We make drive units for machine tools and sell them through dealers to machine builders and rebuilders.
We need an AC servo motor on its own bracket, with a timing pulley and an air-operated holding brake: 400 units a year.

1. Rating: 3 kW at 3000 rpm, 9.81 N m continuous, 29 N m peak, from a three-phase 200 V amplifier giving 19.9 A continuous and 57 A peak.
2. Belt: high-strength AT5, 18 mm wide, running off to the right seen from the pulley. Its middle lies 81.5 mm ahead of the front bed holes. Pull is 690 N steady, 950 N at peak torque; thrust along the shaft is 200 N. Bearings last 20,000 hours. The driven pulley will be chosen to suit.
3. Bed: flat, four tapped holes (M12, on older machines M10), 166 mm across by 160 mm along the shaft. Shaft axis 116 mm above it. At least 15 mm of belt adjustment.
4. Dealers replace the motor alone, so it keeps the usual pattern: pilot 114.3 h7, 6 mm long; four M12 on a 200 mm circle; 22 mm 1:10 taper end with 6 mm key and M14 x 1.5 thread, tip 72 mm from the flange face.
5. Brake: holds the stopped shaft against 1.2 N m on 5 bar air (6 bar maximum), through 4 mm tube. The amplifier does the stopping.
6. Feedback: 2500 lines, index and commutation tracks, 5 V line drivers.
7. Existing cables end in MIL-C-5015 elbow plugs, shell 20, with 4 and 17 contacts, and leave to the left.
8. At most 410 mm long, 230 mm wide, 340 mm high over the plugs, and 35 kg; liftable by hoist.
9. Air at 40 °C with coolant mist and chips; no fan. The machine guards belt and brake.
10. Belt, brake lining and motor changed with ordinary workshop tools.

We turn, mill, grind, weld, cut sheet, wind and assemble. Regular suppliers forge, mould plastics and rubber, cast, stamp, extrude, cut gears, heat-treat, plate and make circuit boards.

The designer's answer:

**What the belt and the bed ask for**

The unit is a motor hung on an upright plate, and the belt sets most of the loads. It pulls sideways with 690 N steadily and 950 N at peak torque, 116 mm above the bed. Over bed bolts 166 mm apart that tips the foot with 950 × 116 / 166 = 660 N a side, which is small. Stiffness, access and mass will decide the bracket.

The pulley must turn 29 N m into a pull that an 18 mm AT5 belt can take: about 950 N at rest, but only 520 N at 3000 rpm. With 50 teeth the pitch radius is 39.8 mm, so rated torque pulls 247 N and peak torque 729 N. Forty teeth would pull 911 N and leave almost nothing. Even with 50, the belt allows only 520 × 0.0398 = 20.7 N m at full speed, so the instructions limit the amplifier to 20 N m there.

**Where the brake goes**

A brake inside the motor would make the replacement motor special, so I put it outside, on a disc screwed to the pulley. A disc ahead of the pulley would stand in the way of every belt change. It goes behind, 11.5 mm clear of the plate.

A calliper needs two pads and a floating body in that gap. One small cylinder pressing a pad radially on the rim is simpler, and its force is nothing beside the belt's. A 12 mm bore at 5 bar gives 56 N. With friction of 0.35 on a 157 mm disc that holds 56 × 0.35 × 0.0785 = 1.5 N m. Holding rated torque would take 357 N, hence a 32 mm bore, and nobody asks for that.

Friction pushes the pad sideways with 20 N. A bronze guide under the cylinder takes this off the piston rod; it ends 6.5 mm from the rim. The pad parks 3 mm clear, and slots in the steel mount shift it 1 mm either way. The axis leans 30 degrees to the left, where an ear of the bracket carries the mount.

**The motor**

Torque comes from the air gap's surface. With a 55 mm bore and a 108 mm stack, 9.81 N m needs a shear of 9.81 / (2π × 0.0275² × 0.108) = 19 kPa, reasonable for rare-earth magnets without a fan. A 75 mm bore would need only 58 mm of stack, but nearly double the rotor's inertia and take 10 mm of depth from the slots all round. Length is the cheaper thing to spend here.

I choose twelve tooth coils and eight poles. Four coils run in parallel in each phase, so each 1.06 mm wire carries 5 A, or 5.6 A/mm². I estimate rated torque at about 18 A, total losses at 230 W and the frame at 80 °C on a bed in 40 °C air; all three are still to be tested.

The magnets sit in three rows, each turned 5 degrees on. Twelve slots and eight poles cog every 15 degrees, so the three rows share that period evenly. They are samarium cobalt, bonded to a core that is one with the C45 shaft, under a 0.4 mm glass band. The running gap is 0.6 mm.

The shaft end leads to the bearings. Behind the 22 mm taper comes a 30 mm seal journal, and the front bearing has to pass over that, so its bore is 35 mm: a 6207. The belt acts 64 mm ahead of its middle and the rear 6205 lies 199 mm behind it, so the front bearing carries 690 × 263 / 199 = 912 N. Against a rating near 26 kN that is over 100,000 hours at 3000 rpm, and still over 50,000 with the 200 N of thrust and the wave washer's 100 N added. Grease will end its life sooner. Where the shaft narrows to 22 mm behind the taper, 950 N bends it with 30 MPa.

Both shields are grey iron. In aluminium a 72 mm seat would open by about 0.05 mm over 60 °C and let the ring creep. The frame between them is aluminium and outgrows the shaft, so a retainer fixes the front bearing and the rear one floats against a wave washer.

**Bracket and processes at 400 a year**

The bracket holds about 1.5 litres of metal: 4 kg in aluminium, 11 kg in iron. Iron would bring the unit to 37 kg, over the limit. A weldment needs many cut pieces and would pull before machining. Sand-cast A356 gives plate, foot, gussets and ear at once, with draft away from the plate, and leaves milling for sole, motor seat, bolt seats and the ear's flank. The shields and the encoder cover are sand cast too.

The frame is a finned extrusion, sawn to 209 mm, bored and tapped. Laminations number 216 × 400 = 86,400 a year, which pays for a progressive die; coil formers and magnet spacers are moulded. Shaft, pulley, disc and small brake pieces are turned, the pulley then broached and hobbed. The cylinder mount is milled.

I buy bearings, seals, magnets, cylinder, fittings and connectors. The encoder is a bought hollow-shaft unit on a spring ring, which gives to shaft run-out and frame growth but not to rotation. A small board behind it is to carry the line drivers, which are not drawn.

**Leads, assembly and service**

Both receptacles stand on top at the rear, the power one on a terminal box. The phase leads have loops, so that it can be lifted for soldering. The earth lead ends on a bare milled seat in the frame. A lip seal, O-rings and flat gaskets close the case.

The wound stator is bonded into the frame. The rotor goes into the front shield, the retainer is drawn tight, and the pair enters the stator. The rear shield, encoder, board and cover follow, then the terminal box. The motor bolts into the bracket from behind, with its M12 screws at 40 N m and no more, because they thread into aluminium. Pulley and disc go on the taper together, then comes the brake, and the cable plugs go on last.

For a new belt, the lower air tube, which hangs ahead of the shaft, is pulled from its elbow; then the foot slides and the belt comes off forwards. For a new lining, two screws free the brake and four more free the guide; the plunger unscrews with its pad. To change the motor, the nut comes off first, then the pulley, with a puller screwed into its face.

**Check against the brief**

1. Rating: 9.81 N m and 29 N m within the amplifier's current are estimates, to be tested. Peak torque is usable from rest; at 3000 rpm the belt limits it to 20 N m, so there it is missed. Does the buyer need it there? Then the pulley must have 80 teeth, for 520 × 0.0637 = 33.1 N m, at the price of more inertia and about 1.5 kg of steel.
2. Belt position: met, 81.5 mm. Bearing fatigue life: met, over 50,000 hours; grease life over 20,000 hours: to be tested.
3. Bed pattern and shaft height: met, 166 × 160 mm and 116 mm. Adjustment: met, 17 mm. An M10 washer bears on only 74 mm² beside a 13 mm slot, so M10 bolts are drawn to 20 N m and no more. That is about 10 kN each, and with a friction of 0.15 the front two hold 3 kN. The belt pulls ahead of them and so loads them with 950 × 241.5 / 160 = 1,430 N.
4. Motor pattern: met, with pilot 114.3 h7 × 6 mm, four M12 on 200 mm, and the 22 mm taper, 6 mm key and M14 x 1.5 thread ending 72 mm from the flange.
5. Brake: met dry, 1.5 N m on 5 bar. The elbows take 4 mm tube, and they and the cylinder are rated 10 bar. Below a friction of 0.27 it falls under 1.2 N m, and coolant on the rim can leave about 0.1, so wet it is missed. A 25 mm bore holds 245 × 0.1 × 0.0785 = 1.9 N m, to be tested wet, but needs a larger mount, guide and bracket ear. The brake holds nothing without air and must never carry a hanging load; an axis that can drop needs its own spring-set brake.
6. Feedback: 2500 lines, index and commutation tracks are met by the bought encoder. Its outputs are open collector, so the 5 V line drivers stay open until their circuit is worked out and put on the board.
7. Plugs: met, shell 20 with 4 and 17 contacts, both outlets to the left.
8. Size: met, about 370 × 204 × 301 mm. Mass: about 30.5 kg, at most some 33 kg by solid volume, so met; to be weighed. Two M8 eyebolts, 80 kg each, lift it.
9. Fanless cooling and sealing: to be tested. At 80 °C the frame burns a hand, so it carries a hot-surface sign on top, between the eyebolts, and must cool down before anyone works on it.
10. Service: met. Behind the disc a puller's claws would have only 11.5 mm, so two M8 threads in the pulley's face take its screws instead. The nut's 40 N m presses the taper home with about 40 / (0.2 × 0.014) = 14,000 N. Even if freeing it took as much, each screw would pull 7 kN, and an M8 of class 8.8 bears about 20.

My largest trade-off is the disc. At 0.85 kg it adds about 28 kg cm², several times the magnet rotor's own inertia, and slows every start.

Not yet in the model below:
- Holding up its release: the larger brake cylinder and the encoder's line drivers.
- To settle with the machine builder before delivery: the second brake.
- Waiting for the buyer's answer: the larger pulley.

design.py (build123d, millimetres) builds the pieces and their assembly, and ends with product, the parts list, where each made piece names the folder of its shop programs. Its other words: bodies: what moves as one, the first standing still; joins: how the copies of a body hold; joints: a tree, each at 0 in the pose drawn; stops: copies that meet at the end of a range; cables: drawn only; order: each copy with the way it comes from, and how far; show: about six seconds of the product at work; stands: false if it is held, hung or bolted down; mounted: what a wall, door or bench holds; hosted: borne by the machine named in part_of; part_of: the larger machine; carries: the load of its use; yearly: how many are made in a year; spec: the ratings, loads, sizes and flows of such a product; drives: what moves each axis; tools: tool points with their payload; tolerances: datums, sizes and fits that matter, by piece. Part 1 of 3:

FILE: design.py
import math
from functools import cache

from build123d import *


# ---------------------------------------------------------------- threads and fits
PITCH = {3: 0.5, 4: 0.7, 5: 0.8, 8: 1.25, 10: 1.5, 12: 1.75}
TAP_DRILL = {3: 2.5, 4: 3.3, 5: 4.2, 8: 6.8, 12: 10.2}
CLEAR = {3: 3.4, 4: 4.5, 5: 5.5, 8: 9, 12: 13.5}
SOCKET_HEAD = {3: (5.5, 2.5), 4: (7, 3), 5: (8.5, 4), 8: (13, 6), 12: (18, 10)}  # head, key
PAN_HEAD = {3: (5.6, 2.4), 4: (8, 3.1)}  # across, high
LOCK_WASHER = {4: (4.1, 7, 1.2), 5: (5.1, 8.8, 1.6)}  # DIN 7980: bore, outside, height
DRILL_POINT = 140
LEAD = 0.5  # lead-in chamfer
SPIGOT_PLAY, REGISTER_PLAY, BOND_GAP, BALANCE_FIT, CHEEK_FIT = 0.04, 0.08, 0.12, 0.08, 0.09  # on the diameter

# ---------------------------------------------------------------- bracket
AXIS_H = 116
HALF_W, TOP, PLATE = 102, 201, 12
FOOT, FOOT_L = 19.5, 237  # thickness at the plate, length
GUSSET, GUSSET_TOP_L, GUSSET_L, GUSSET_END_H = 9.5, 51, 192, 57
WINDOW_FROM, WINDOW_TO, WINDOW_TOP, WINDOW_R = 27, 96, 68, 12
EAR_TOP, RUN_OUT, RUN_OUT_DEEP, RUN_OUT_R = 238, 11, 0.5, 3  # the cutter of the ear's flank runs out in the plate's top
DRAFT, EDGE_R, INSIDE_R, CAST_STOCK, BOLT_SINK_D = 1, 2, 9, 2.5, 13
FACE_Y, SEAT_W, SEAT_R, PILOT_BORE = 15, 164, 14, 114.4  # machined seat of the motor's flange and pilot
SLOT_YS, SLOT_X, SLOT_L, SLOT_W = (51, 211), 83, 30, 13
SPOT_W, SPOT_DEEP, SPOT_IN, SPOT_R = 28, 1.8, 61, 6.5  # milled seats, on which an M12 washer slides the whole slot
FOOT_BOLT_X, FOOT_BOLT_L, FOOT_BOLT_AF, FOOT_BOLT_HEAD = -85, 30, 16, 6.4

# ---------------------------------------------------------------- motor case; stations run rearward from the flange's face
SQUARE, FLANGE, FLANGE_R = 180, 18, 35
BOLT_CIRCLE, PILOT, PILOT_L = 200, 114.3, 6  # IEC/JEM 180 servo flange: M12 on PCD 200, pilot 114.3 h7
PILOT_D, PILOT_H7 = PILOT - 0.02, 0.035  # the pilot is turned to the middle of its band
FRAME_L, LAND, BARREL = 209, 109, 172
FRAME_END = FLANGE + FRAME_L
TOP_GROOVE_X, TOP_GROOVE_W, TOP_GROOVE_DEEP = 32, 8, 5
FIN_GAPS, FIN_FIRST, FIN_PITCH, FIN_GAP, FIN_DEEP = 5, 12, 9, 6, 6
FRAME_BORE, REGISTER, SPIGOT_L, SPIGOT_BORE = 146, 152, 8, 136
RING_CORD, RING_GROOVE_D, RING_GROOVE_W, RING_GROOVE_AT = 2.5, 148, 3.3, 2.2  # O-rings of both spigots
TIE_CIRCLE, TIE_ANGLE, TIE_DEEP, TIE_SINK_D, TIE_SINK = 173, 28, 19, 14, 9
EYE_X, EYE_FROM_END, EYE_DEEP, EYE_TURNS = 45.5, 56, 15, (-25, 0)
PLATE_AT, PLATE_SIZE, STRIP_AT, STRIP_SIZE, FOIL = 112, (51, 68), 56.5, (46, 10), 0.5
SIGN_AT, SIGN_SIZE = 165, (30, 30)  # hot-surface sign
FRONT_BEARING = (35, 72, 17, 47, 11.1)  # 6207: bore, outside, width, inner ring, ball
REAR_BEARING = (25, 52, 15, 33.6, 7.9)  # 6205
FRONT_AT, REAR_AT = 10, 210
FRONT_END, REAR_END = FRONT_AT + FRONT_BEARING[2], REAR_AT + REAR_BEARING[2]
SEAL, SEAL_AT, SEAL_WALL, SEAL_WALL_D = (30, 47, 7), -5, 2.5, 36  # goes in from the front against a wall, its lip outward
SEAL_END = SEAL_AT + SEAL[2]
FRONT_HUB_END = FRONT_END - 0.1  # the bearing stands proud, so that the retainer nips it
FRONT_HUB, FRONT_WEB, FRONT_RELIEF, FRONT_RIBS, FRONT_RIB_W, FRONT_RIB_TOP = 96, 8, 62, 8, 6, 16
RETAINER_D, RETAINER_T, RETAINER_CIRCLE, RETAINER_DEEP = 98, 3, 84, 11
REAR_T, LUG_D = 10, 17
REAR_HUB, REAR_HUB_L, REAR_WEB, REAR_RIB_W, REAR_RIB_L = 66, 18, 2, 11, 5
WAVE = (43.5, 51.6, 0.6, 2.4)  # wave washer: bore, outside, sheet, working height
DECK_D, DECK_L, DECK_HOLE, DECK_RECESS, DECK_FLOOR = 68, 7, 14, 42, 8  # the encoder's deck
DECK_CORD, DECK_GROOVE_D, DECK_GROOVE_W, DECK_GROOVE_AT, DECK_LEAD_IN = 2, 64.7, 2.7, 2.3, (0.6, 2)  # 18% squeeze behind a 17 degree lead-in
COVER_AT = FRAME_END + REAR_T
DECK_AT = COVER_AT + DECK_L
COVER_D, COVER_L, COVER_BORE, COVER_WALL, COVER_R = 76, 58, 66, 5, 4
COVER_FLANGE_D, COVER_FLANGE, COVER_CIRCLE, COVER_DEEP, COVER_SPOT_D, COVER_SPOT = 96, 6, 86, 9, 8, 1.5
BOSS_W, BOSS_AT, BOSS_TOP, BOSS_BORE, BOSS_DEEP = 40, 36, 69, 31, 9
PRY_W, PRY_FROM, PRY_DEEP = 10, 41, 1.5  # two notches under the cover's flange take a screwdriver
BOX_AT, BOX_W, BOX_H, BOX_BORE, BOX_R, BOX_DEEP = 206, 41, 19, 30, 3, 10
BOX_RING, BOX_GROOVE_W, BOX_GROOVE_DEEP = (33, 1.5), 2, 1.15  # O-ring in the box's foot, which is earthed by standing on bare metal
WELL_DEEP, EARTH_OFF, EARTH_AIM, TAG_T, TAG_L, TAG_W = 7, 9.5, 170, 0.8, 7, 4  # the bare floor of a well under the box is the earth seat
WELL_FLOOR = SQUARE / 2 - WELL_DEEP
TOOTH_WASHER = (4.3, 8, 0.5)  # DIN 6798 A under the tag, pressed flat
LEAD_HOLE, LEAD_HOLE_X, LEAD_HOLE_OFF = 16, 3, -3
LEAD_SLEEVE, LEAD_SLEEVE_AT = (14, 15.9, 10.5), 74  # lines the lead hole: bore, outside, length
LEAD_D, LEAD_BEND, LEAD_LOOPS, EARTH_LOOP_R = 3.2, 10, (-11, 11, 13), 12.5  # power leads; the radii of their loops
GASKET, GASKET_SET, GASKET_BORE = 1, 0.85, 32  # as cut, as squeezed

# ---------------------------------------------------------------- stator and rotor
STATOR_D, STATOR_BORE, STACK_AT, SHEET, SHEETS = 150, 55, 68, 0.5, 216
STACK_L = SHEET * SHEETS
STACK_END = STACK_AT + STACK_L
TEETH, TOOTH_W, SLOT_MOUTH, TIP_H, NECK_AT, YOKE_AT, STATOR_TURN = 12, 10, 3, 1.5, 30.3, 56, 15
PIN_HOLES, PIN_CIRCLE, PIN_D, SEAM_D = 3, 132, 5, 3
LINER, LINER_OUT, WEDGE_AT, WEDGE_T, WEDGE_PLAY = 0.25, 2.5, 29.3, 1.5, 0.06
FORMER_D, FORMER_T, FORMER_WALL, FORMER_WALL_H, FORMER_LIP_AT, FORMER_LIP_H, PEG_L = 140, 2.5, 2, 13, 28.5, 6, 3
COIL_FROM, COIL_TO, LANE, LINK_D, LINK_CIRCLE = 31.5, 55, 3, 9, 130  # the winding needle's lane lies between two coils
CORE_D, MAGNET_ROWS, STAGGER = 45, 3, 5  # the core is one with the shaft
POLES, MAGNET_L, MAGNET_T, MAGNET_ARC, BAND = 8, 36, 4, 38, 0.4
SPACER_T, SPACER_D, SPACER_TOOTH_L, SPACER_PLAY = 1.5, 51, 6, 0.15
ROW_PITCH = MAGNET_L + SPACER_T
CORE_L = MAGNET_ROWS * ROW_PITCH - SPACER_T
CORE_FROM = STACK_AT + (STACK_L - CORE_L) / 2
CORE_TO = CORE_FROM + CORE_L
BALANCE_BORE, BALANCE_D, BALANCE_T, BALANCE_SEAT_L = 42, 53, 5, 6

# ---------------------------------------------------------------- shaft; its end is a JIS 1:10 taper 22 with key and M14 x 1.5
TIP_AT, NUT_THREAD, NUT_PITCH, THREAD_RELIEF_D, THREAD_RELIEF_L = -72, 14, 1.5, 11.6, 3
TAPER_FROM, TAPER_TO, TAPER_D, TAPER = -54, -18, 22, 0.1
JOURNAL_AT, SEAT_AT, COLLAR_D, WAIST_D = -11, 5, 41.5, 31
CLIP_GROOVE_W, CLIP_T, BEARING_CLIP = 1.6, 1.5, (33, 5.6, 3.9)  # DIN 471 35 x 1.5: groove, lug, back
NECK_D, TAIL_D, TAIL_AT, TAIL_END, TAIL_DEEP = 13, 10, 246, 257, 11  # the encoder's seat and its M4 thread
KEY_W, KEY_L, KEY_AT, KEY_FLOOR, KEYWAY_TO = 6, 28, -36, 6.6, 12.9
CENTRE_D = 5
SHAFT_TURN, NUT_TURN = 32, 33

# ---------------------------------------------------------------- pulley and disc
# AT5 grooves to ISO 17396. An 18 mm high-strength AT5 belt carries 950 N at rest and 520 N at 3000 rpm; peak torque pulls 729 N, rated torque 247 N.
PULLEY_AT, PULLEY_TEETH, PULLEY_D = -57.5, 50, 78.35
GROOVE_FLOOR, GROOVE_DEEP, FLANK_ANGLE, TIP_R, ROOT_R = 2.7, 1.1, 25, 0.6, 0.3
PULLEY_W, PULLEY_BODY_L, PULLEY_L, HUB_D = 20, 25, 38, 40
CHEEK_T, CHEEK_FLARE, CHEEK_D, CHEEK_BORE = 2, 0.8, 87, 71
PULLEY_CIRCLE, PULLEY_SINK_D, PULLEY_SINK = 56, 9.5, 12.5
PULLER_DEEP = 14  # two M8 threads between the disc's screws
DISC_D, DISC_T, DISC_EDGE = 157, 6, 0.8
DISC_AT = PULLEY_AT + PULLEY_BODY_L
NUT_AF, NUT_H, NUT_WASHER, NUT_LOCK = 22, 11, (15, 28, 2.5), (15, 22, 1.2)

# ---------------------------------------------------------------- encoder
ENCODER_D, ENCODER_L, ENCODER_HUB_D, ENCODER_WEB, ENCODER_SINK = 40, 18, 14, 2.5, (8, 4)
WING_W, WING_T, WING_RISER, WING_H, WING_END, WING_SLOT = 14, 0.4, 22.5, 6, 31.5, 8  # its spring mount's two legs on the deck
WING_RING_BORE, WING_TAB_W = 40.8, 12  # the mount's ring, and its two legs on the case
POST_CIRCLE, POST_L, POST_STUD, POST_ANGLES, DECK_DEEP = 54, 22, 5, (60, 180, 300), 6.5
BOARD_D, BOARD_T, BOARD_HOLE, BOARD_NOTCH_X, BOARD_NOTCH_W = 63, 1.6, 3.2, 27, 6
BOARD_AT = DECK_AT + POST_L
GH_PITCH, GH_W, GH_H, GH_PLUG_H = 1.25, 4.25, 4.05, 7.3  # JST GH, top entry
LINE_SOCKET, READER_SOCKET = (14, -16, 0), (9, 13, 0)  # ways, x, y on the board

# ---------------------------------------------------------------- MIL-C-5015 connectors, shell 20
SHELL_FLANGE, SHELL_FLANGE_T, SHELL_HOLES, SHELL_THREAD, SHELL_PITCH = 38.1, 2.2, 29.4, 31.75, 1.411
SHELL_L, SHELL_BORE, SHELL_DEEP, SHELL_BACK_D, SHELL_BACK, CUP_L = 19, 27, 14, 28.6, 4, 4
POWER_PINS, PIN_L = [(x, y) for x in (-4.2, 4.2) for y in (-4.2, 4.2)], 10
SIGNAL_PINS = [(r * math.cos(math.radians(360 * k / n)), r * math.sin(math.radians(360 * k / n))) for r, n in ((0, 1), (5, 5), (9.5, 11)) for k in range(n)]
COUPLING_D, COUPLING_FROM, COUPLING_TO = 38, 8, 27
ELBOW_D, ELBOW_BORE, ELBOW_H, ELBOW_BEND, ELBOW_REACH = 30, 23, 57, 16, 28
CLAMP_D, CLAMP_FROM, CLAMP_L, SADDLE_L, SADDLE_T, SADDLE_SCREWS, SADDLE_GAP, SADDLE_EAR = 36, 17, 14, 9, 2.5, 32, 3, 4
SLEEVE_D, SLEEVE_IN, JAW_BORE = 20, 10, 18.4  # the jaws squeeze the sleeve on to the cable
POWER_CABLE, SIGNAL_CABLE = 13, 10
POWER_LAY = dict(swing=9, roll=-25, sweep=27, bend=40, turn=72, run=6)  # how each plug and its sleeve stand
SIGNAL_LAY = dict(swing=4, roll=20, sweep=-4, bend=31, turn=82, run=14)

# ---------------------------------------------------------------- air brake; its axis is a radius of the disc
BRAKE_ANGLE = 30
BRAKE_Y = FACE_Y + DISC_AT + DISC_T / 2
MOUNT_TOP, MOUNT_T, MOUNT_LEG, MOUNT_H, MOUNT_TAIL, MOUNT_CORNER, MOUNT_R = 147.5, 8, 6.5, 30, 14, 2, 3
MOUNT_SCREWS, MOUNT_SCREW_Y = (6.5, 24), PLATE / 2  # the screws' distances below the mount's top
MOUNT_THREAD, MOUNT_SLOT, MOUNT_DEEP, MOUNT_WASHER, MOUNT_SINK_D = 5, 7.5, 9, (5.3, 10, 1), 4
CYL_W, CYL_L, CYL_HOLES, CYL_SINK, CYL_PORTS, CYL_BORE, STROKE = 25, 27, 15.5, 3.5, (5, 19.5), 12, 10
ROD_D, ROD_OUT, ROD_DEEP = 6, 3.5, 6
FLANK = -CYL_W / 2 - MOUNT_LEG  # the ear's flank, from the brake's axis
CYL_AT = MOUNT_TOP - MOUNT_T
ROD_TIP = CYL_AT - CYL_L - ROD_OUT
GUIDE_D, GUIDE_L, GUIDE_BORE = 10, 27.5, 7  # the nose that takes the braking force off the rod
GUIDE_W, GUIDE_T, GUIDE_CORNERS = 22, 3, 29  # its flange under the cylinder
SHOE_D, SHOE_L, SHOE_STUD, SHOE_AF, SHOE_FLAT_L = GUIDE_BORE - 0.05, 25.5, 5.5, 6, 4
PAD_D, PAD_L, PAD_IN, PAD_EDGE, PAD_PLAY = 5, 5, 3, 0.3, 0.1  # glued into the plunger
BRAKE_TRAVEL = ROD_TIP - SHOE_L - (PAD_L - PAD_IN) - DISC_D / 2
TUBE_D, FITTING_HEX, FITTING_HEX_H, FITTING_AXIS, FITTING_REACH, FITTING_NECK, FITTING_BODY, FITTING_AIMS = 4, 8, 4, 11.5, 19, 8, 10, (23, 11)

LOW, HIGH = (Align.CENTER, Align.CENTER, Align.MIN), (Align.CENTER, Align.CENTER, Align.MAX)


def sin(degrees):
    return math.sin(math.radians(degrees))


def cos(degrees):
    return math.cos(math.radians(degrees))


def tan(degrees):
    return math.tan(math.radians(degrees))


def circle_of(diameter, count, first=0.0):
    """Evenly spaced places on a pitch circle."""
    return [(diameter / 2 * cos(first + 360 * k / count), diameter / 2 * sin(first + 360 * k / count)) for k in range(count)]


def square_of(side):
    return [(x * side / 2, y * side / 2) for x, y in ((1, 1), (-1, 1), (-1, -1), (1, -1))]


def outline(corners, plane=Plane.XY):
    """A sketch through corners (u, v) or (u, v, radius)."""
    with BuildSketch(plane) as sketch:
        with BuildLine():
            Polyline(*[c[:2] for c in corners], close=True)
        make_face()
        for u, v, radius in (c for c in corners if len(c) > 2):
            fillet(sketch.vertices().sort_by_distance((u, v, 0))[0], radius)
    return sketch.sketch


def half_section(corners):
    """The section of a round piece, from corners (diameter, z) or (diameter, z, radius)."""
    return outline([(c[0] / 2, *c[1:]) for c in corners], Plane.XZ)


def drill_depth(d, deep):
    return deep + 3 * PITCH[d]


@cache
def tapped(d, deep):
    """What a blind tapped hole takes away, from z = 0 down."""
    core, end = TAP_DRILL[d], drill_depth(d, deep)
    with BuildPart() as hole:
        revolve(half_section([(0, 0), (d, 0), (d, -deep), (core, -deep), (core, -end), (0, -end - core / 2 / tan(DRILL_POINT / 2))]), Axis.Z)
    return hole.part


BOLTS = circle_of(BOLT_CIRCLE, 4, 45)
TIES = circle_of(TIE_CIRCLE, 4, TIE_ANGLE)
RETAINER_SCREWS = circle_of(RETAINER_CIRCLE, 4, 45)
COVER_SCREWS = circle_of(COVER_CIRCLE, 4, 45)
PULLEY_SCREWS = circle_of(PULLEY_CIRCLE, 4, 45)
PULLER_HOLES = circle_of(PULLEY_CIRCLE, 2, 90)
POSTS = [(POST_CIRCLE / 2 * cos(a), POST_CIRCLE / 2 * sin(a)) for a in POST_ANGLES]
WING_SCREWS = circle_of(POST_CIRCLE, 2, 90)
EYES = [(EYE_X, EYE_FROM_END), (-EYE_X, FRAME_L - EYE_FROM_END)]  # across and along the frame
BOX_SCREWS = [(x, BOX_AT - FLANGE + z) for x, z in square_of(SHELL_HOLES)]


# ================================================================ bracket
def foot_top(y):
    return FOOT - (y - PLATE) * tan(DRAFT)


def spot_height(y):
    return round(foot_top(y) - SPOT_DEEP, 1)


def brake_point(across, out):
    """x and z of a point that lies across from the brake's axis, and out from the shaft along it."""
    return across * cos(BRAKE_ANGLE) - out * sin(BRAKE_ANGLE), AXIS_H + across * sin(BRAKE_ANGLE) + out * cos(BRAKE_ANGLE)


def flank_x(z, across=FLANK):
    return across / cos(BRAKE_ANGLE) - (z - AXIS_H) * tan(BRAKE_ANGLE)


def bracket_body(sole=0.0, flank=FLANK):
    """Plate, foot, gussets and ear, drafted away from the plate. sole and flank place the two faces that are machined."""
    sole_rear = -sole and -sole + FOOT_L * tan(DRAFT)
    with BuildPart() as body:
        side = [(0, -sole), (FOOT_L, sole_rear), (FOOT_L, foot_top(FOOT_L)), (GUSSET_L, foot_top(GUSSET_L), 4), (GUSSET_L, GUSSET_END_H, 8),
                (GUSSET_TOP_L, TOP - GUSSET_TOP_L * tan(DRAFT), 8), (0, TOP)]
        extrude(outline(side, Plane.YZ), amount=HALF_W, both=True)
        low, lean = TOP - 10, PLATE * tan(DRAFT)
        ears = [outline([(-HALF_W, low), (flank_x(low, flank - off), low), (flank_x(EAR_TOP - off, flank - off), EAR_TOP - off), (-HALF_W, EAR_TOP - off)], Plane.XZ.offset(-y))
                for y, off in ((0, 0), (PLATE, lean * bool(sole)))]
        loft(ears, ruled=True)
        fillet(body.edges().filter_by(Axis.X).filter_by(lambda e: abs(e.center().Y - PLATE) < 0.01).sort_by(Axis.Z)[0], 4)
        rims = body.edges().filter_by(lambda e: abs(abs(e.center().X) - HALF_W) < 0.01 and 5 < e.center().Z < EAR_TOP - 1)
        fillet(rims, EDGE_R)
        add(bracket_room(), mode=Mode.SUBTRACT)
    return body.part


def bracket_room():
    """The room between the gussets."""
    def section(y):
        half = HALF_W - GUSSET + (y - PLATE) * tan(DRAFT)
        return outline([(-half, foot_top(y), INSIDE_R), (half, foot_top(y), INSIDE_R), (half, EAR_TOP + 20), (-half, EAR_TOP + 20)], Plane.XZ.offset(-y))
    with BuildPart() as room:
        loft([section(PLATE), section(FOOT_L + 5)], ruled=True)
        fillet(room.faces().sort_by(Axis.Y)[0].edges().filter_by(lambda e: e.center().Z < EAR_TOP), INSIDE_R - 1)
        with Locations((-HALF_W, 0, TOP - 0.5)):  # the ear keeps its flat back
            Box(2 * HALF_W, PLATE, EAR_TOP, align=Align.MIN, mode=Mode.SUBTRACT)
    return room.part


def bracket_casting(sole=0.0, flank=FLANK, face=FACE_Y):
    """With the raised seat of the motor's flange."""
    with BuildPart() as casting:
        add(bracket_body(sole, flank))
        with BuildSketch(Plane.XZ.offset(-PLATE)):
            with Locations((0, AXIS_H)):
                RectangleRounded(SEAT_W, SEAT_W, SEAT_R)
        extrude(amount=PLATE - face, taper=10)
        fillet(casting.edges(Select.LAST).filter_by(lambda e: e.bounding_box().max.Y < PLATE + 0.01), EDGE_R)
    return casting.part


def bracket_windows():
    corners = [(WINDOW_FROM, foot_top(WINDOW_FROM), 3), (WINDOW_TO, foot_top(WINDOW_TO), 3), (WINDOW_TO, WINDOW_TOP, WINDOW_R), (WINDOW_FROM, WINDOW_TOP, WINDOW_R)]
    with BuildPart() as windows:
        extrude(outline(corners, Plane.YZ), amount=HALF_W + 1, both=True)
    return windows.part


def run_out():
    """The cutter's way down the ear's flank."""
    floor, sky = TOP - RUN_OUT_DEEP, EAR_TOP + 5
    return [(flank_x(sky), sky), (flank_x(floor), floor, RUN_OUT_R), (flank_x(floor) + RUN_OUT, floor, RUN_OUT_R), (flank_x(floor) + RUN_OUT, sky)]


def make_bracket():
    with BuildPart() as bracket:
        add(bracket_casting(flank=FLANK + CAST_STOCK))
        add(bracket_windows(), mode=Mode.SUBTRACT)
        extrude(outline(run_out(), Plane.XZ), amount=FACE_Y, dir=(0, 1, 0), mode=Mode.SUBTRACT)
        with BuildSketch(Plane.YZ.offset(SPOT_IN)):
            with Locations(*[(y, spot_height(y)) for y in SLOT_YS]):
                RectangleRounded(SPOT_W + SPOT_R, 3 * SPOT_R, SPOT_R, align=(Align.CENTER, Align.MIN))
        spots = extrude(amount=HALF_W - SPOT_IN, mode=Mode.SUBTRACT)
        mirror(spots, Plane.YZ, mode=Mode.SUBTRACT)
        with BuildSketch():
            with Locations(*[(side * SLOT_X, y) for side in (1, -1) for y in SLOT_YS]):
                SlotOverall(SLOT_L, SLOT_W)
        extrude(amount=FOOT, mode=Mode.SUBTRACT)
        with BuildSketch(Plane.XZ):
            with Locations((0, AXIS_H)):
                Circle(PILOT_BORE / 2)
                with Locations(*BOLTS):
                    Circle(12 / 2)
        extrude(amount=-FACE_Y, mode=Mode.SUBTRACT)
        chamfer(bracket.edges().filter_by(GeomType.CIRCLE).filter_by(lambda e: abs(e.radius - PILOT_BORE / 2) < 0.01).sort_by(Axis.Y)[-1], LEAD)
        chamfer(bracket.edges().filter_by(GeomType.CIRCLE).filter_by(lambda e: abs(e.radius - 12 / 2) < 0.01).group_by(Axis.Y)[0], (BOLT_SINK_D - 12) / 2)
        for below in MOUNT_SCREWS:
            x, z = brake_point(FLANK, MOUNT_TOP - below)
            with Locations(Location((x, MOUNT_SCREW_Y, z), (0, 90 - BRAKE_ANGLE, 0))):
                add(tapped(MOUNT_THREAD, MOUNT_DEEP), mode=Mode.SUBTRACT)
    return bracket.part


# ================================================================ motor case: z runs rearward, y is up
@cache
def frame_section():
    half, land = SQUARE / 2, LAND / 2
    with BuildSketch() as section:
        Circle(BARREL / 2)
        Rectangle(LAND, SQUARE)
        Rectangle(SQUARE, LAND)
        fillet(section.vertices().filter_by(lambda v: abs(math.hypot(v.X, v.Y) - BARREL / 2) < 0.01 and min(abs(v.X), abs(v.Y)) > land - 1), 3)
        with Locations(*[(x, y) for x in (TOP_GROOVE_X, -TOP_GROOVE_X) for y in (half, -half)]):
            RectangleRounded(TOP_GROOVE_W, 2 * TOP_GROOVE_DEEP, 1, mode=Mode.SUBTRACT)
        with Locations(*[(x, side * (FIN_FIRST + k * FIN_PITCH)) for x in (half, -half) for side in (1, -1) for k in range(FIN_GAPS)]):
            RectangleRounded(2 * FIN_DEEP, FIN_GAP, 2, mode=Mode.SUBTRACT)
        fillet(section.vertices().filter_by(lambda v: max(abs(v.X), abs(v.Y)) > half - 0.01), 0.8)
        Circle(FRAME_BORE / 2, mode=Mode.SUBTRACT)
    return section.sketch


# Bores of the frame from each end: register with its lead-in, then (rear) free bore, the stator's seat and its shoulder
FRAME_FRONT_BORE = [(REGISTER + 1.6, 0), (REGISTER, 1.4), (REGISTER, SPIGOT_L + 1), (FRAME_BORE, SPIGOT_L + 1)]
FRAME_REAR_BORE = [(REGISTER + 1.6, FRAME_L), (REGISTER, FRAME_L - 1.4), (REGISTER, FRAME_L - SPIGOT_L - 1), (STATOR_D + 1, FRAME_L - SPIGOT_L - 2),
                   (STATOR_D + 1, STACK_END - FLANGE + 4), (STATOR_D, STACK_END - FLANGE + 2), (STATOR_D, STACK_AT - FLANGE), (FRAME_BORE, STACK_AT - FLANGE)]


def bore_of(profile):
    return half_section([(0, profile[0][1]), *profile, (0, profile[-1][1])])


def make_frame():
    def on_top(x, z):
        return Location((x, SQUARE / 2, z), (-90, 0, 0))
    with BuildPart() as frame:
        extrude(frame_section(), amount=FRAME_L)
        for bore in (FRAME_FRONT_BORE, FRAME_REAR_BORE):
            revolve(bore_of(bore), Axis.Z, mode=Mode.SUBTRACT)
        with Locations(*[Location((x, y, z), (turn, 0, 0)) for x, y in TIES for z, turn in ((0, 180), (FRAME_L, 0))]):
            add(tapped(8, TIE_DEEP), mode=Mode.SUBTRACT)
        with Locations(*[on_top(*at) for at in EYES]):
            add(tapped(8, EYE_DEEP), mode=Mode.SUBTRACT)
        with Locations(*[on_top(*at) for at in BOX_SCREWS]):
            add(tapped(3, BOX_DEEP), mode=Mode.SUBTRACT)
        with Locations(on_top(0, BOX_AT - FLANGE)):
            Cylinder(BOX_BORE / 2, WELL_DEEP, align=HIGH, mode=Mode.SUBTRACT)
        for d, x, off in ((4, 0, EARTH_OFF), (LEAD_HOLE, LEAD_HOLE_X, LEAD_HOLE_OFF)):
            with Locations(on_top(x, BOX_AT - FLANGE + off)):
                Cylinder(d / 2, (SQUARE - FRAME_BORE) / 2 + 2, align=HIGH, mode=Mode.SUBTRACT)
    return frame.part


def spigot(root, way):
    """The outside of a shield's spigot, from its root to its end, and its O-ring groove."""
    d, end, groove = REGISTER - REGISTER_PLAY, root + way * SPIGOT_L, root + way * RING_GROOVE_AT
    return [(d, root), (d, end - way * LEAD), (d - 2 * LEAD, end)], (groove, groove + way * RING_GROOVE_W)


def groove_of(bottom, outside, span):
    return half_section([(bottom, span[0]), (outside + 1, span[0]), (outside + 1, span[1]), (bottom, span[1])])


def rib(inner, outer, width, floor, top):
    """A drafted rib along x that stands on a cavity's floor."""
    root, down = width / 2 + abs(top - floor) * tan(3), math.copysign(0.2, floor - top)
    half = [(root + 2 * EDGE_R, floor + 2 * down), (root + 2 * EDGE_R, floor + down), (root, floor + down, EDGE_R + 0.5), (width / 2, top, 1.5)]
    with BuildPart() as one:
        extrude(outline(half + [(-y, *rest) for y, *rest in half[::-1]], Plane.YZ.offset(inner)), amount=outer - inner, dir=(1, 0, 0))
    return one.part


def front_cavity(top=FRONT_END + 5):
    """The ribbed hollow round the front bearing's hub."""
    lean = 2 * (top - FRONT_WEB) * tan(3)
    with BuildPart() as cavity:
        revolve(half_section([(FRONT_HUB, top), (FRONT_HUB + lean, FRONT_WEB, 3), (SPIGOT_BORE - lean, FRONT_WEB, 3), (SPIGOT_BORE, top)]), Axis.Z)
        with PolarLocations(0, FRONT_RIBS):
            add(rib(FRONT_HUB / 2 - 2, SPIGOT_BORE / 2 + 2, FRONT_RIB_W, FRONT_WEB, FRONT_RIB_TOP), mode=Mode.SUBTRACT)
    return cavity.part


FRONT_BORE = [(FRONT_BEARING[1] + 2 * LEAD, FRONT_HUB_END), (FRONT_BEARING[1], FRONT_HUB_END - LEAD), (FRONT_BEARING[1], FRONT_AT), (FRONT_RELIEF, FRONT_AT),
              (FRONT_RELIEF, SEAL_END + SEAL_WALL), (SEAL_WALL_D, SEAL_END + SEAL_WALL), (SEAL_WALL_D, SEAL_END - 1)]
SEAL_SEAT = [(SEAL[1] + 0.8, -PILOT_L), (SEAL[1], SEAL_AT), (SEAL[1], SEAL_END)]
FRONT_PILOT = [(PILOT_D - 1.6, -PILOT_L), (PILOT_D, -PILOT_L + 0.8), (PILOT_D, 0)]


def front_flange(stock=0.0):
    """Drafted both ways from the level of the hollow's floor."""
    with BuildPart() as flange:
        for amount in (FLANGE - FRONT_WEB + stock, -FRONT_WEB - stock):
            with BuildSketch(Plane.XY.offset(FRONT_WEB)):
                RectangleRounded(SQUARE, SQUARE, FLANGE_R)
            extrude(amount=amount, taper=1.5)
    return flange.part


def make_front_shield():
    wall, groove = spigot(FLANGE, 1)
    with BuildPart() as shield:
        add(front_flange())
        revolve(bore_of(FRONT_PILOT), Axis.Z)
        between = (FRONT_HUB + SPIGOT_BORE) / 2
        revolve(bore_of([*wall, (between, wall[-1][1]), (between, FRONT_HUB_END)]), Axis.Z)
        revolve(groove_of(RING_GROOVE_D, REGISTER, groove), Axis.Z, mode=Mode.SUBTRACT)
        add(front_cavity(), mode=Mode.SUBTRACT)
        for bore in (FRONT_BORE, SEAL_SEAT):
            revolve(bore_of(bore), Axis.Z, mode=Mode.SUBTRACT)
        with Locations(*BOLTS):
            Cylinder(CLEAR[12] / 2, FLANGE, align=LOW, mode=Mode.SUBTRACT)
        with Locations(*TIES):
            Cylinder(CLEAR[8] / 2, FLANGE, align=LOW, mode=Mode.SUBTRACT)
            Cylinder(TIE_SINK_D / 2, TIE_SINK, align=LOW, mode=Mode.SUBTRACT)
        with Locations(*[(x, y, FRONT_HUB_END) for x, y in RETAINER_SCREWS]):
            add(tapped(5, RETAINER_DEEP), mode=Mode.SUBTRACT)
    return shield.part


def make_retainer():
    with BuildPart() as retainer:
        with BuildSketch():
            Circle(RETAINER_D / 2)
            Circle(FRONT_RELIEF / 2, mode=Mode.SUBTRACT)
            with Locations(*RETAINER_SCREWS):
                Circle(CLEAR[5] / 2, mode=Mode.SUBTRACT)
        extrude(amount=RETAINER_T)
    return retainer.part


def rear_outline():
    with BuildSketch(Plane.XY.offset(REAR_T / 2)) as plate:
        Circle(BARREL / 2)
        with Locations(*TIES):
            Circle(LUG_D / 2)
        fillet(plate.vertices().filter_by(lambda v: any(abs(math.hypot(v.X - x, v.Y - y) - LUG_D / 2) < 0.01 for x, y in TIES) and abs(math.hypot(v.X, v.Y) - BARREL / 2) < 0.01), 4)
    return plate.sketch


def rear_cavity(top=-REAR_HUB_L - 5):
    """The hollow round the rear bearing's hub; its four ribs take the cover's screws."""
    lean = 2 * (REAR_WEB - top) * tan(3)
    with BuildPart() as cavity:
        revolve(half_section([(REAR_HUB, top), (REAR_HUB + lean, REAR_WEB, 3), (SPIGOT_BORE + 2 - lean, REAR_WEB, 3), (SPIGOT_BORE + 2, top)]), Axis.Z)
        with PolarLocations(0, 4, 45):
            add(rib(REAR_HUB / 2 - 2, SPIGOT_BORE / 2 + 3, REAR_RIB_W, REAR_WEB, -REAR_RIB_L), mode=Mode.SUBTRACT)
    return cavity.part


WAVE_SEAT = REAR_END + WAVE[3] - FRAME_END
REAR_SEAT = REAR_BEARING[1] + 0.02  # the outer ring floats; the iron seat keeps this play when it is hot
REAR_BORE = [(REAR_SEAT + 2 * LEAD, -REAR_HUB_L), (REAR_SEAT, -REAR_HUB_L + LEAD), (REAR_SEAT, WAVE_SEAT), (DECK_RECESS, WAVE_SEAT), (DECK_RECESS, REAR_T + DECK_L - DECK_FLOOR),
             (DECK_HOLE, REAR_T + DECK_L - DECK_FLOOR), (DECK_HOLE, REAR_T + DECK_L)]
DECK = [(DECK_D - SPIGOT_PLAY - 2 * LEAD, REAR_T + DECK_L), (DECK_D - SPIGOT_PLAY, REAR_T + DECK_L - LEAD), (DECK_D - SPIGOT_PLAY, REAR_T)]
DECK_GROOVE = (REAR_T + DECK_GROOVE_AT, REAR_T + DECK_GROOVE_AT + DECK_GROOVE_W)


def make_rear_shield():
    wall, groove = spigot(0, -1)
    with BuildPart() as shield:
        extrude(rear_outline(), amount=REAR_T / 2, both=True, taper=1.5)
        between = (REAR_HUB + SPIGOT_BORE) / 2
        revolve(bore_of([*wall, (between, wall[-1][1]), (between, -REAR_HUB_L)]), Axis.Z)
        revolve(bore_of(DECK), Axis.Z)
        revolve(groove_of(RING_GROOVE_D, REGISTER, groove), Axis.Z, mode=Mode.SUBTRACT)
        revolve(groove_of(DECK_GROOVE_D, DECK_D, DECK_GROOVE), Axis.Z, mode=Mode.SUBTRACT)
        add(rear_cavity(), mode=Mode.SUBTRACT)
        revolve(bore_of(REAR_BORE), Axis.Z, mode=Mode.SUBTRACT)
        with Locations(*TIES):
            Cylinder(CLEAR[8] / 2, REAR_T, align=LOW, mode=Mode.SUBTRACT)
        with Locations(*[(x, y, REAR_T) for x, y in COVER_SCREWS]):
            add(tapped(4, COVER_DEEP), mode=Mode.SUBTRACT)
        with Locations(*[(x, y, REAR_T + DECK_L) for x, y in POSTS + WING_SCREWS]):
            add(tapped(3, DECK_DEEP), mode=Mode.SUBTRACT)
    return shield.part


COVER_SEAT = [(DECK_D + 2 * DECK_LEAD_IN[0], 0), (DECK_D, DECK_LEAD_IN[1]), (DECK_D, DECK_L + 1), (COVER_BORE, DECK_L + 2)]


def cover_boss(top=BOSS_TOP):
    """The receptacle's square boss, drafted from the plane through the axis."""
    lean = BOSS_W / 2 * tan(1.5)
    half = BOSS_W / 2
    with BuildPart() as boss:
        corners = [(half, half - lean, 3), (0, half), (-half, half - lean, 3), (-half, lean - half, 3), (0, -half), (half, lean - half, 3)]
        extrude(outline([(x, BOSS_AT + z, *r) for x, z, *r in corners], Plane.XZ), amount=top, dir=(0, 1, 0))
    return boss.part


def cover_room(start=0.0, top=BOSS_TOP):
    with BuildPart() as room:
        revolve(half_section([(0, start), (COVER_BORE, start), (COVER_BORE, COVER_L - COVER_WALL, 3), (0, COVER_L - COVER_WALL)]), Axis.Z)
        with Locations(Location((0, 0, BOSS_AT), (-90, 0, 0))):
            Cylinder(BOSS_BORE / 2, top, align=LOW)
    return room.part


def ridge(height, plane=Plane.XZ):
    """All that lies under two faces which fall away by the draft from the parting at x = 0."""
    far = COVER_FLANGE_D
    with BuildPart() as under:
        extrude(outline([(-far, -far), (far, -far), (far, height - far * tan(DRAFT)), (0, height), (-far, height - far * tan(DRAFT))], plane), amount=far, both=True)
    return under.part


def cover_shape(stock=0.0):
    """The outside of the cup, with its flange and boss."""
    with BuildPart() as flange:
        Cylinder(COVER_FLANGE_D / 2 + stock, COVER_L, align=LOW)
        add(ridge(COVER_FLANGE + COVER_SPOT), mode=Mode.INTERSECT)
    with BuildPart() as cup:
        revolve(half_section([(0, 0), (COVER_D, 0), (COVER_D, COVER_L + 0.1, COVER_R), (0, COVER_L + 0.1)]), Axis.Z)
        add(ridge(COVER_L), mode=Mode.INTERSECT)
        add(flange.part)
        add(cover_boss(BOSS_TOP + 2 * stock))
    return cup.part


def make_encoder_cover():
    with BuildPart() as cover:
        add(cover_shape())
        add(cover_room(), mode=Mode.SUBTRACT)
        revolve(bore_of(COVER_SEAT), Axis.Z, mode=Mode.SUBTRACT)
        with Locations(*COVER_SCREWS):
            Cylinder(CLEAR[4] / 2, COVER_FLANGE, align=LOW, mode=Mode.SUBTRACT)
            with Locations((0, 0, COVER_FLANGE)):
                Cylinder(COVER_SPOT_D / 2, 2 * COVER_SPOT, align=LOW, mode=Mode.SUBTRACT)
        with BuildSketch():
            with PolarLocations(PRY_FROM + PRY_W, 2):
                SlotOverall(2 * PRY_W, PRY_W)
        extrude(amount=PRY_DEEP, mode=Mode.SUBTRACT)
        with Locations(*[Location((x, BOSS_TOP, BOSS_AT + z), (-90, 0, 0)) for x, z in square_of(SHELL_HOLES)]):
            add(tapped(3, BOSS_DEEP), mode=Mode.SUBTRACT)
    return cover.part


def flange_plate(side, corner, bore, hole=CLEAR[3]):
    with BuildSketch() as plate:
        RectangleRounded(side, side, corner)
        Circle(bore / 2, mode=Mode.SUBTRACT)
        with Locations(*square_of(SHELL_HOLES)):
            Circle(hole / 2, mode=Mode.SUBTRACT)
    return plate.sketch


BOX_GROOVE_D = BOX_RING[0] + 2 * BOX_RING[1]


def make_terminal_box():
    with BuildPart() as box:
        extrude(flange_plate(BOX_W, BOX_R, BOX_BORE), amount=BOX_H)
        add(tube(BOX_GROOVE_D - 2 * BOX_GROOVE_W, BOX_GROOVE_D, BOX_GROOVE_DEEP), mode=Mode.SUBTRACT)
    return box.part


def make_box_gasket():
    with BuildPart() as gasket:
        extrude(flange_plate(BOX_W, BOX_R, GASKET_BORE), amount=GASKET)
    return gasket.part


def label(size):
    with BuildPart() as plate:
        with BuildSketch():
            RectangleRounded(*size, 1)
        extrude(amount=FOIL)
    return plate.part


def make_rating_plate():
    return label(PLATE_SIZE)


def make_serial_strip():
    return label(STRIP_SIZE)


def make_heat_sign():
    return label(SIGN_SIZE)


# ================================================================ stator: 12 tooth coils, 8 poles, star
def beside_tooth(along, aside):
    """A point of the slot on the x axis, from its place along and beside the tooth below it."""
    a = -180 / TEETH
    return along * cos(a) - aside * sin(a), along * sin(a) + aside * cos(a)


def slot_corners(inset=0.0):
    """A winding slot, from its neck outward and back; its floor is square to each tooth."""
    low = [(*beside_tooth(NECK_AT + inset, TOOTH_W / 2 + inset), 0.6), (*beside_tooth(YOKE_AT - inset, TOOTH_W / 2 + inset), 0.8 - inset)]
    return [*low, ((YOKE_AT - inset) / cos(180 / TEETH), 0, 4), *[(x, -y, r) for x, y, r in low[::-1]]]


def slot_outline():
    lip = STATOR_BORE / 2 + TIP_H
    return [(STATOR_BORE / 2 - 1, -SLOT_MOUTH / 2), (lip, -SLOT_MOUTH / 2), *slot_corners(), (lip, SLOT_MOUTH / 2), (STATOR_BORE / 2 - 1, SLOT_MOUTH / 2)]


PIN_PLACES = circle_of(PIN_CIRCLE, PIN_HOLES)
SEAM_PLACES = circle_of(STATOR_D, PIN_HOLES, 60)


def make_lamination():
    with BuildPart() as lamination:
        with BuildSketch():
            Circle((STATOR_D - BOND_GAP) / 2)
            Circle(STATOR_BORE / 2, mode=Mode.SUBTRACT)
            with PolarLocations(0, TEETH, 180 / TEETH):
                add(outline(slot_outline()), mode=Mode.SUBTRACT)
            with Locations(*PIN_PLACES):  # stacking pins
                Circle(PIN_D / 2, mode=Mode.SUBTRACT)
            with Locations(*SEAM_PLACES):  # the stack's weld seams lie in these notches
                Circle(SEAM_D / 2, mode=Mode.SUBTRACT)
        extrude(amount=SHEET)
    return lamination.part


def make_slot_liner():
    """Aramid paper, folded round the slot and open toward its mouth."""
    with BuildPart() as liner:
        with BuildSketch(Plane.XY.offset(-LINER_OUT)):
            add(outline(slot_corners(0.02)))
            add(outline(slot_corners(LINER)), mode=Mode.SUBTRACT)
            Rectangle(2 * (WEDGE_AT + WEDGE_T + LINER), YOKE_AT, mode=Mode.SUBTRACT)
        extrude(amount=STACK_L + 2 * LINER_OUT)
    return liner.part


def make_slot_wedge():
    """Lies under the tips of two teeth and shuts the slot's mouth."""
    lip, (neck_x, neck_y) = STATOR_BORE / 2 + TIP_H, beside_tooth(NECK_AT, TOOTH_W / 2)
    flare = (-neck_y - SLOT_MOUTH / 2) / (neck_x - lip)
    half = [(x, SLOT_MOUTH / 2 + (x - lip) * flare - WEDGE_PLAY) for x in (WEDGE_AT, WEDGE_AT + 0.75 * WEDGE_T)]
    half.append((WEDGE_AT + WEDGE_T, half[-1][1]))
    with BuildPart() as wedge:
        extrude(outline([(x, -y) for x, y in half] + half[::-1], Plane.XY.offset(-LINER_OUT)), amount=STACK_L + 2 * LINER_OUT, dir=(0, 0, 1))
    return wedge.part


def make_phase_separator():
    """Aramid paper, folded to a U that fills the lane between two phases as far as their end turns reach; z = 0 is the middle of the stack."""
    fold, end, half = WEDGE_AT + WEDGE_T, YOKE_AT + 1, LANE / 2 - 0.02
    inner, radius = half - LINER, 0.6
    with BuildPart() as separator:
        extrude(outline([(end, half), (fold, half, radius), (fold, -half, radius), (end, -half), (end, -inner), (fold + LINER, -inner, radius - LINER), (fold + LINER, inner, radius - LINER), (end, inner)]),
                amount=STACK_L / 2 + FORMER_T + FORMER_WALL_H - 2, both=True)
    return separator.part


def make_coil_former():
    """Insulates one end of the stack and keeps the end turns between a wall and twelve lips."""
    wall_in = 2 * YOKE_AT / cos(180 / TEETH) + 1
    top = FORMER_T + FORMER_WALL_H
    with BuildPart() as former:
        with BuildSketch():
            Circle(FORMER_D / 2)
            Circle(FORMER_LIP_AT - 0.5, mode=Mode.SUBTRACT)
            with PolarLocations(0, TEETH, 180 / TEETH):
                add(outline(slot_outline()), mode=Mode.SUBTRACT)
        extrude(amount=FORMER_T)
        lean = 2 * FORMER_WALL_H * tan(1)
        revolve(half_section([(wall_in, FORMER_T), (wall_in + 2 * FORMER_WALL, FORMER_T), (wall_in + 2 * FORMER_WALL - lean, top), (wall_in + lean, top)]), Axis.Z)
        with BuildSketch(Plane.XY.offset(FORMER_T)):
            with PolarLocations(FORMER_LIP_AT + FORMER_WALL / 2, TEETH):
                RectangleRounded(FORMER_WALL, TOOTH_W - 0.5, 0.6)
        extrude(amount=FORMER_LIP_H, taper=1)
        with Locations(*PIN_PLACES):
            Cone(PIN_D / 2 - 0.5, PIN_D / 2 - 0.2, PEG_L, align=HIGH)
    return former.part


def coil_build(along):
    """How thick the turns lie at that distance from the axis."""
    return along * tan(180 / TEETH) - TOOTH_W / 2 - LINER - LANE / 2 / cos(180 / TEETH)


def make_coil():
    """62 turns, needle-wound round the tooth on the x axis, fill 70% of their room; z = 0 is the middle of the stack."""
    wide, long = TOOTH_W + 2 * LINER + 0.04, STACK_L + 2 * FORMER_T
    with BuildPart() as coil:
        for along in (COIL_FROM, COIL_TO):
            with BuildSketch(Plane.YZ.offset(along)):
                build = coil_build(along)
                RectangleRounded(wide + 2 * build, long + 2 * build, build + 1)
        loft(ruled=True)
        Box(2 * YOKE_AT, wide, long, mode=Mode.SUBTRACT)
    return coil.part


def make_link_ring():
    with BuildPart() as ring:
        Torus(LINK_CIRCLE / 2, LINK_D / 2)
    return ring.part


# ================================================================ rotor
def taper_d(z):
    return TAPER_D - (TAPER_TO - z) * TAPER


FRONT_SEAT_D, REAR_SEAT_D, RING_SEAT_D, TAIL_SEAT_D = FRONT_BEARING[0] + 0.01, REAR_BEARING[0] + 0.01, BALANCE_BORE + BALANCE_FIT, TAIL_D - 0.02
RING_SEATS = (CORE_FROM - BALANCE_SEAT_L, CORE_TO + BALANCE_SEAT_L)
SHAFT_FRONT = [(NUT_THREAD - 2.4, TIP_AT), (NUT_THREAD, TIP_AT + 1.2), (NUT_THREAD, TAPER_FROM), (taper_d(TAPER_FROM) - 2 * LEAD, TAPER_FROM), (taper_d(TAPER_FROM + LEAD), TAPER_FROM + LEAD),
               (TAPER_D, TAPER_TO), (TAPER_D, JOURNAL_AT - 1), (TAPER_D + 2, JOURNAL_AT), (SEAL[0] - 2.8, JOURNAL_AT), (SEAL[0], JOURNAL_AT + 3.5), (SEAL[0], SEAT_AT),
               (FRONT_SEAT_D - 2 * LEAD, SEAT_AT), (FRONT_SEAT_D, SEAT_AT + LEAD), (FRONT_SEAT_D, FRONT_END), (COLLAR_D - 2 * LEAD, FRONT_END), (COLLAR_D, FRONT_END + LEAD),
               (COLLAR_D, RING_SEATS[0] - 1), (RING_SEAT_D, RING_SEATS[0]), (RING_SEAT_D, CORE_FROM), (CORE_D, CORE_FROM)]
SHAFT_REAR = [(TAIL_SEAT_D - 2 * LEAD, TAIL_END), (TAIL_SEAT_D, TAIL_END - LEAD), (TAIL_SEAT_D, TAIL_AT), (NECK_D, TAIL_AT), (NECK_D, REAR_END + 1),
              (REAR_SEAT_D - 2 * LEAD, REAR_END + 1), (REAR_SEAT_D, REAR_END + 1 - LEAD), (REAR_SEAT_D, REAR_AT), (WAIST_D, REAR_AT), (WAIST_D, RING_SEATS[1] + 4),
              (RING_SEAT_D - 2 * LEAD, RING_SEATS[1] + 1), (RING_SEAT_D, RING_SEATS[1]), (RING_SEAT_D, CORE_TO), (CORE_D, CORE_TO)]
THREAD_RELIEF = (TAPER_FROM - THREAD_RELIEF_L, TAPER_FROM)
BEARING_CLIP_GROOVE = (FRONT_AT - CLIP_GROOVE_W, FRONT_AT)

def make_shaft():
    centre = CENTRE_D / 2 / tan(30)
    with BuildPart() as shaft:
        revolve(half_section([(0, TIP_AT + centre), (CENTRE_D, TIP_AT), *SHAFT_FRONT, *SHAFT_REAR[::-1], (CENTRE_D, TAIL_END), (0, TAIL_END - centre)]), Axis.Z)
        revolve(groove_of(THREAD_RELIEF_D, NUT_THREAD, THREAD_RELIEF), Axis.Z, mode=Mode.SUBTRACT)
        revolve(groove_of(BEARING_CLIP[0], FRONT_SEAT_D, BEARING_CLIP_GROOVE), Axis.Z, mode=Mode.SUBTRACT)
        with BuildSketch(Plane.YZ.offset(KEY_FLOOR)):
            with Locations((0, KEY_AT)):
                SlotOverall(KEY_L, KEY_W, rotation=90)
        extrude(amount=KEY_W, mode=Mode.SUBTRACT)
        with Locations((0, 0, TAIL_END)):
            add(tapped(4, TAIL_DEEP), mode=Mode.SUBTRACT)
    return shaft.part


def plain_ring(bore, outside, length, edge=LEAD):
    """A turned ring with a lead-in at both ends of its bore."""
    with BuildPart() as ring:
        revolve(half_section([(bore + 2 * edge, 0), (outside, 0), (outside, length), (bore + 2 * edge, length), (bore, length - edge), (bore, edge)]), Axis.Z)
    return ring.part


def make_balance_ring():
    return plain_ring(BALANCE_BORE, BALANCE_D, BALANCE_T)


def make_magnet():
    with BuildPart() as magnet:
        revolve(half_section([(CORE_D + 0.06, 0.1), (CORE_D + 2 * MAGNET_T, 0.1), (CORE_D + 2 * MAGNET_T, MAGNET_L - 0.1), (CORE_D + 0.06, MAGNET_L - 0.1)]), Axis.Z, MAGNET_ARC)
    return magnet.part


def make_magnet_spacer():
    """Lies between two rows of magnets. Its teeth keep their pitch, and those behind are turned on by the stagger."""
    gap = 360 / POLES - MAGNET_ARC
    half = [(r, r * tan(gap / 2) - SPACER_PLAY / 2) for r in (CORE_D / 2 + SPACER_PLAY, SPACER_D / 2 - SPACER_PLAY)]
    with BuildPart() as spacer:
        add(tube(CORE_D + SPACER_PLAY, SPACER_D, SPACER_T))
        for z, way, turn in ((0, -1, 0), (SPACER_T, 1, STAGGER)):
            with BuildSketch(Plane.XY.offset(z)):
                with PolarLocations(0, POLES, turn - gap / 2):
                    add(outline([(x, -y) for x, y in half] + half[::-1]))
            extrude(amount=way * SPACER_TOOTH_L, taper=0.5)
    return spacer.part


def tube(bore, outside, length):
    with BuildPart() as ring:
        Cylinder(outside / 2, length, align=LOW)
        Cylinder(bore / 2, length, align=LOW, mode=Mode.SUBTRACT)
    return ring.part


def make_magnet_band():
    return tube(CORE_D + 2 * MAGNET_T + 0.04, CORE_D + 2 * MAGNET_T + 2 * BAND, CORE_L)


# ================================================================ pulley and disc
CHEEK_SEAT_D = CHEEK_BORE + CHEEK_FIT
PULLEY_FRONT = [(CHEEK_SEAT_D - 0.6, 0), (CHEEK_SEAT_D, 0.3), (CHEEK_SEAT_D, CHEEK_T), (PULLEY_D, CHEEK_T)]
PULLEY_REAR = [(HUB_D - SPIGOT_PLAY - 2 * LEAD, PULLEY_L), (HUB_D - SPIGOT_PLAY, PULLEY_L - LEAD), (HUB_D - SPIGOT_PLAY, PULLEY_BODY_L), (CHEEK_SEAT_D - 0.6, PULLEY_BODY_L),
               (CHEEK_SEAT_D, PULLEY_BODY_L - 0.3), (CHEEK_SEAT_D, CHEEK_T + PULLEY_W), (PULLEY_D, CHEEK_T + PULLEY_W)]
PULLEY_BORE = [(taper_d(PULLEY_AT + PULLEY_L) + 2 * LEAD, PULLEY_L), (taper_d(PULLEY_AT + PULLEY_L - LEAD), PULLEY_L - LEAD), (taper_d(PULLEY_AT), 0)]


def toothed_rim():
    """The pulley's section, with its straight-sided, rounded grooves."""
    rim = PULLEY_D / 2
    half = [(rim - GROOVE_DEEP, GROOVE_FLOOR / 2, ROOT_R), (rim + 1, GROOVE_FLOOR / 2 + (GROOVE_DEEP + 1) * tan(FLANK_ANGLE))]
    with BuildSketch(Plane.XY.offset(CHEEK_T)) as section:
        Circle(rim)
        with PolarLocations(0, PULLEY_TEETH):
            add(outline([(x, -y, *r) for x, y, *r in half] + half[::-1]), mode=Mode.SUBTRACT)
        fillet(section.vertices().filter_by(lambda v: math.hypot(v.X, v.Y) > rim - 0.01), TIP_R)
    return section.sketch


def make_pulley():
    with BuildPart() as pulley:
        revolve(bore_of(PULLEY_FRONT[:-1] + PULLEY_REAR[-2::-1]), Axis.Z)
        extrude(toothed_rim(), amount=PULLEY_W)
        revolve(bore_of(PULLEY_BORE), Axis.Z, mode=Mode.SUBTRACT)
        Box(KEYWAY_TO, KEY_W, PULLEY_L, align=(Align.MIN, Align.CENTER, Align.MIN), mode=Mode.SUBTRACT)
        with Locations(*PULLEY_SCREWS):
            Cylinder(CLEAR[5] / 2, PULLEY_BODY_L, align=LOW, mode=Mode.SUBTRACT)
            Cylinder(PULLEY_SINK_D / 2, PULLEY_SINK, align=LOW, mode=Mode.SUBTRACT)
        with Locations(*[Location((x, y, 0), (180, 0, 0)) for x, y in PULLER_HOLES]):
            add(tapped(8, PULLER_DEEP), mode=Mode.SUBTRACT)
    return pulley.part


def make_pulley_flange():
    """z = 0 is the outer face; beyond the teeth it flares away from the belt."""
    with BuildPart() as flange:
        revolve(half_section([(CHEEK_BORE, 0), (PULLEY_D, 0), (CHEEK_D, -CHEEK_FLARE), (CHEEK_D, CHEEK_T - CHEEK_FLARE), (PULLEY_D, CHEEK_T), (CHEEK_BORE + 0.6, CHEEK_T), (CHEEK_BORE, CHEEK_T - 0.3)]), Axis.Z)
    return flange.part


def make_brake_disc():
    with BuildPart() as disc:
        add(plain_ring(HUB_D, DISC_D, DISC_T))
        chamfer(disc.edges().filter_by(GeomType.CIRCLE).group_by(SortBy.RADIUS)[-1], DISC_EDGE)
        with Locations(*PULLEY_SCREWS):
            Cylinder(5 / 2, DISC_T, align=LOW, mode=Mode.SUBTRACT)
    return disc.part


# ================================================================ encoder
ENCODER_SEAT = ENCODER_L - ENCODER_SINK[1]


def make_encoder_case():
    """It rides on its own two bearings. A spring ring on four legs, two on the case and two slotted ones on the deck, keeps it from turning and gives to the frame's growth and the shaft's run-out."""
    deck, top, rim = DECK_AT - TAIL_AT, DECK_AT - TAIL_AT + WING_H, WING_RISER + WING_T
    wing = [(WING_RISER, top), (rim, top), (rim, deck + WING_T), (WING_END, deck + WING_T), (WING_END, deck), (WING_RISER, deck)]
    tab = [(WING_RISER, top), (rim, top), (rim, 0), (ENCODER_D / 2 - 2, 0), (ENCODER_D / 2 - 2, WING_T), (WING_RISER, WING_T)]
    with BuildPart() as case:
        add(tube(ENCODER_HUB_D + 0.1, ENCODER_D, ENCODER_L))
        with BuildSketch(Plane.XY.offset(top)):
            Circle(rim)
            Rectangle(WING_W, 2 * rim)
            Rectangle(2 * rim, WING_TAB_W)
            Circle(WING_RING_BORE / 2, mode=Mode.SUBTRACT)
        extrude(amount=-WING_T)
        for side in (1, -1):
            extrude(outline([(side * y, z) for y, z in wing], Plane.YZ), amount=WING_W / 2, both=True)
            extrude(outline([(side * x, z) for x, z in tab], Plane.XZ), amount=WING_TAB_W / 2, both=True)
        with BuildSketch(Plane.XY.offset(deck)):
            with Locations(*WING_SCREWS):
                SlotOverall(WING_SLOT, CLEAR[3])
        extrude(amount=WING_T, mode=Mode.SUBTRACT)
    return case.part


def make_encoder_rotor():
    """The hollow shaft: one screw draws it against the motor shaft's shoulder, at the angle that phases it to the winding."""
    web = ENCODER_SEAT - ENCODER_WEB
    with BuildPart() as hub:
        revolve(half_section([(TAIL_D + 0.6, 0), (ENCODER_HUB_D, 0), (ENCODER_HUB_D, ENCODER_L), (ENCODER_SINK[0], ENCODER_L), (ENCODER_SINK[0], ENCODER_SEAT), (CLEAR[4], ENCODER_SEAT),
                              (CLEAR[4], web), (TAIL_D, web), (TAIL_D, 0.3)]), Axis.Z)
    return hub.part


def make_encoder_board():
    with BuildPart() as board:
        with BuildSketch():
            Circle(BOARD_D / 2)
            with Locations((BOARD_NOTCH_X + BOARD_NOTCH_W, 0)):  # the encoder's lead passes here
                SlotOverall(2 * BOARD_NOTCH_W, BOARD_NOTCH_W, mode=Mode.SUBTRACT)
            with Locations(*POSTS):
                Circle(BOARD_HOLE / 2, mode=Mode.SUBTRACT)
        extrude(amount=BOARD_T)
    return board.part


def board_socket(ways):
    long = (ways - 1) * GH_PITCH
    with BuildPart() as socket:
        Box(GH_W, long + 4.5, GH_H, align=LOW)
        with Locations((0, 0, 1)):
            Box(GH_W - 1.2, long + 2.6, GH_H, align=LOW, mode=Mode.SUBTRACT)
            Box(GH_W, 3.1, GH_H, align=(Align.MIN, Align.CENTER, Align.MIN), mode=Mode.SUBTRACT)  # keyway
    return socket.part


def board_plug(ways):
    with BuildPart() as plug:
        with Locations((0, 0, 1)):
            Box(GH_W - 1.3, (ways - 1) * GH_PITCH + 2.5, GH_PLUG_H - 1, align=LOW)
            Box(GH_W / 2 + 0.6, 3, GH_PLUG_H - 1, align=(Align.MIN, Align.CENTER, Align.MIN))  # key and latch
    return plug.part


# ================================================================ connectors: z = 0 is the underside of the receptacle's flange
SHELL_TOP = SHELL_FLANGE_T + SHELL_L
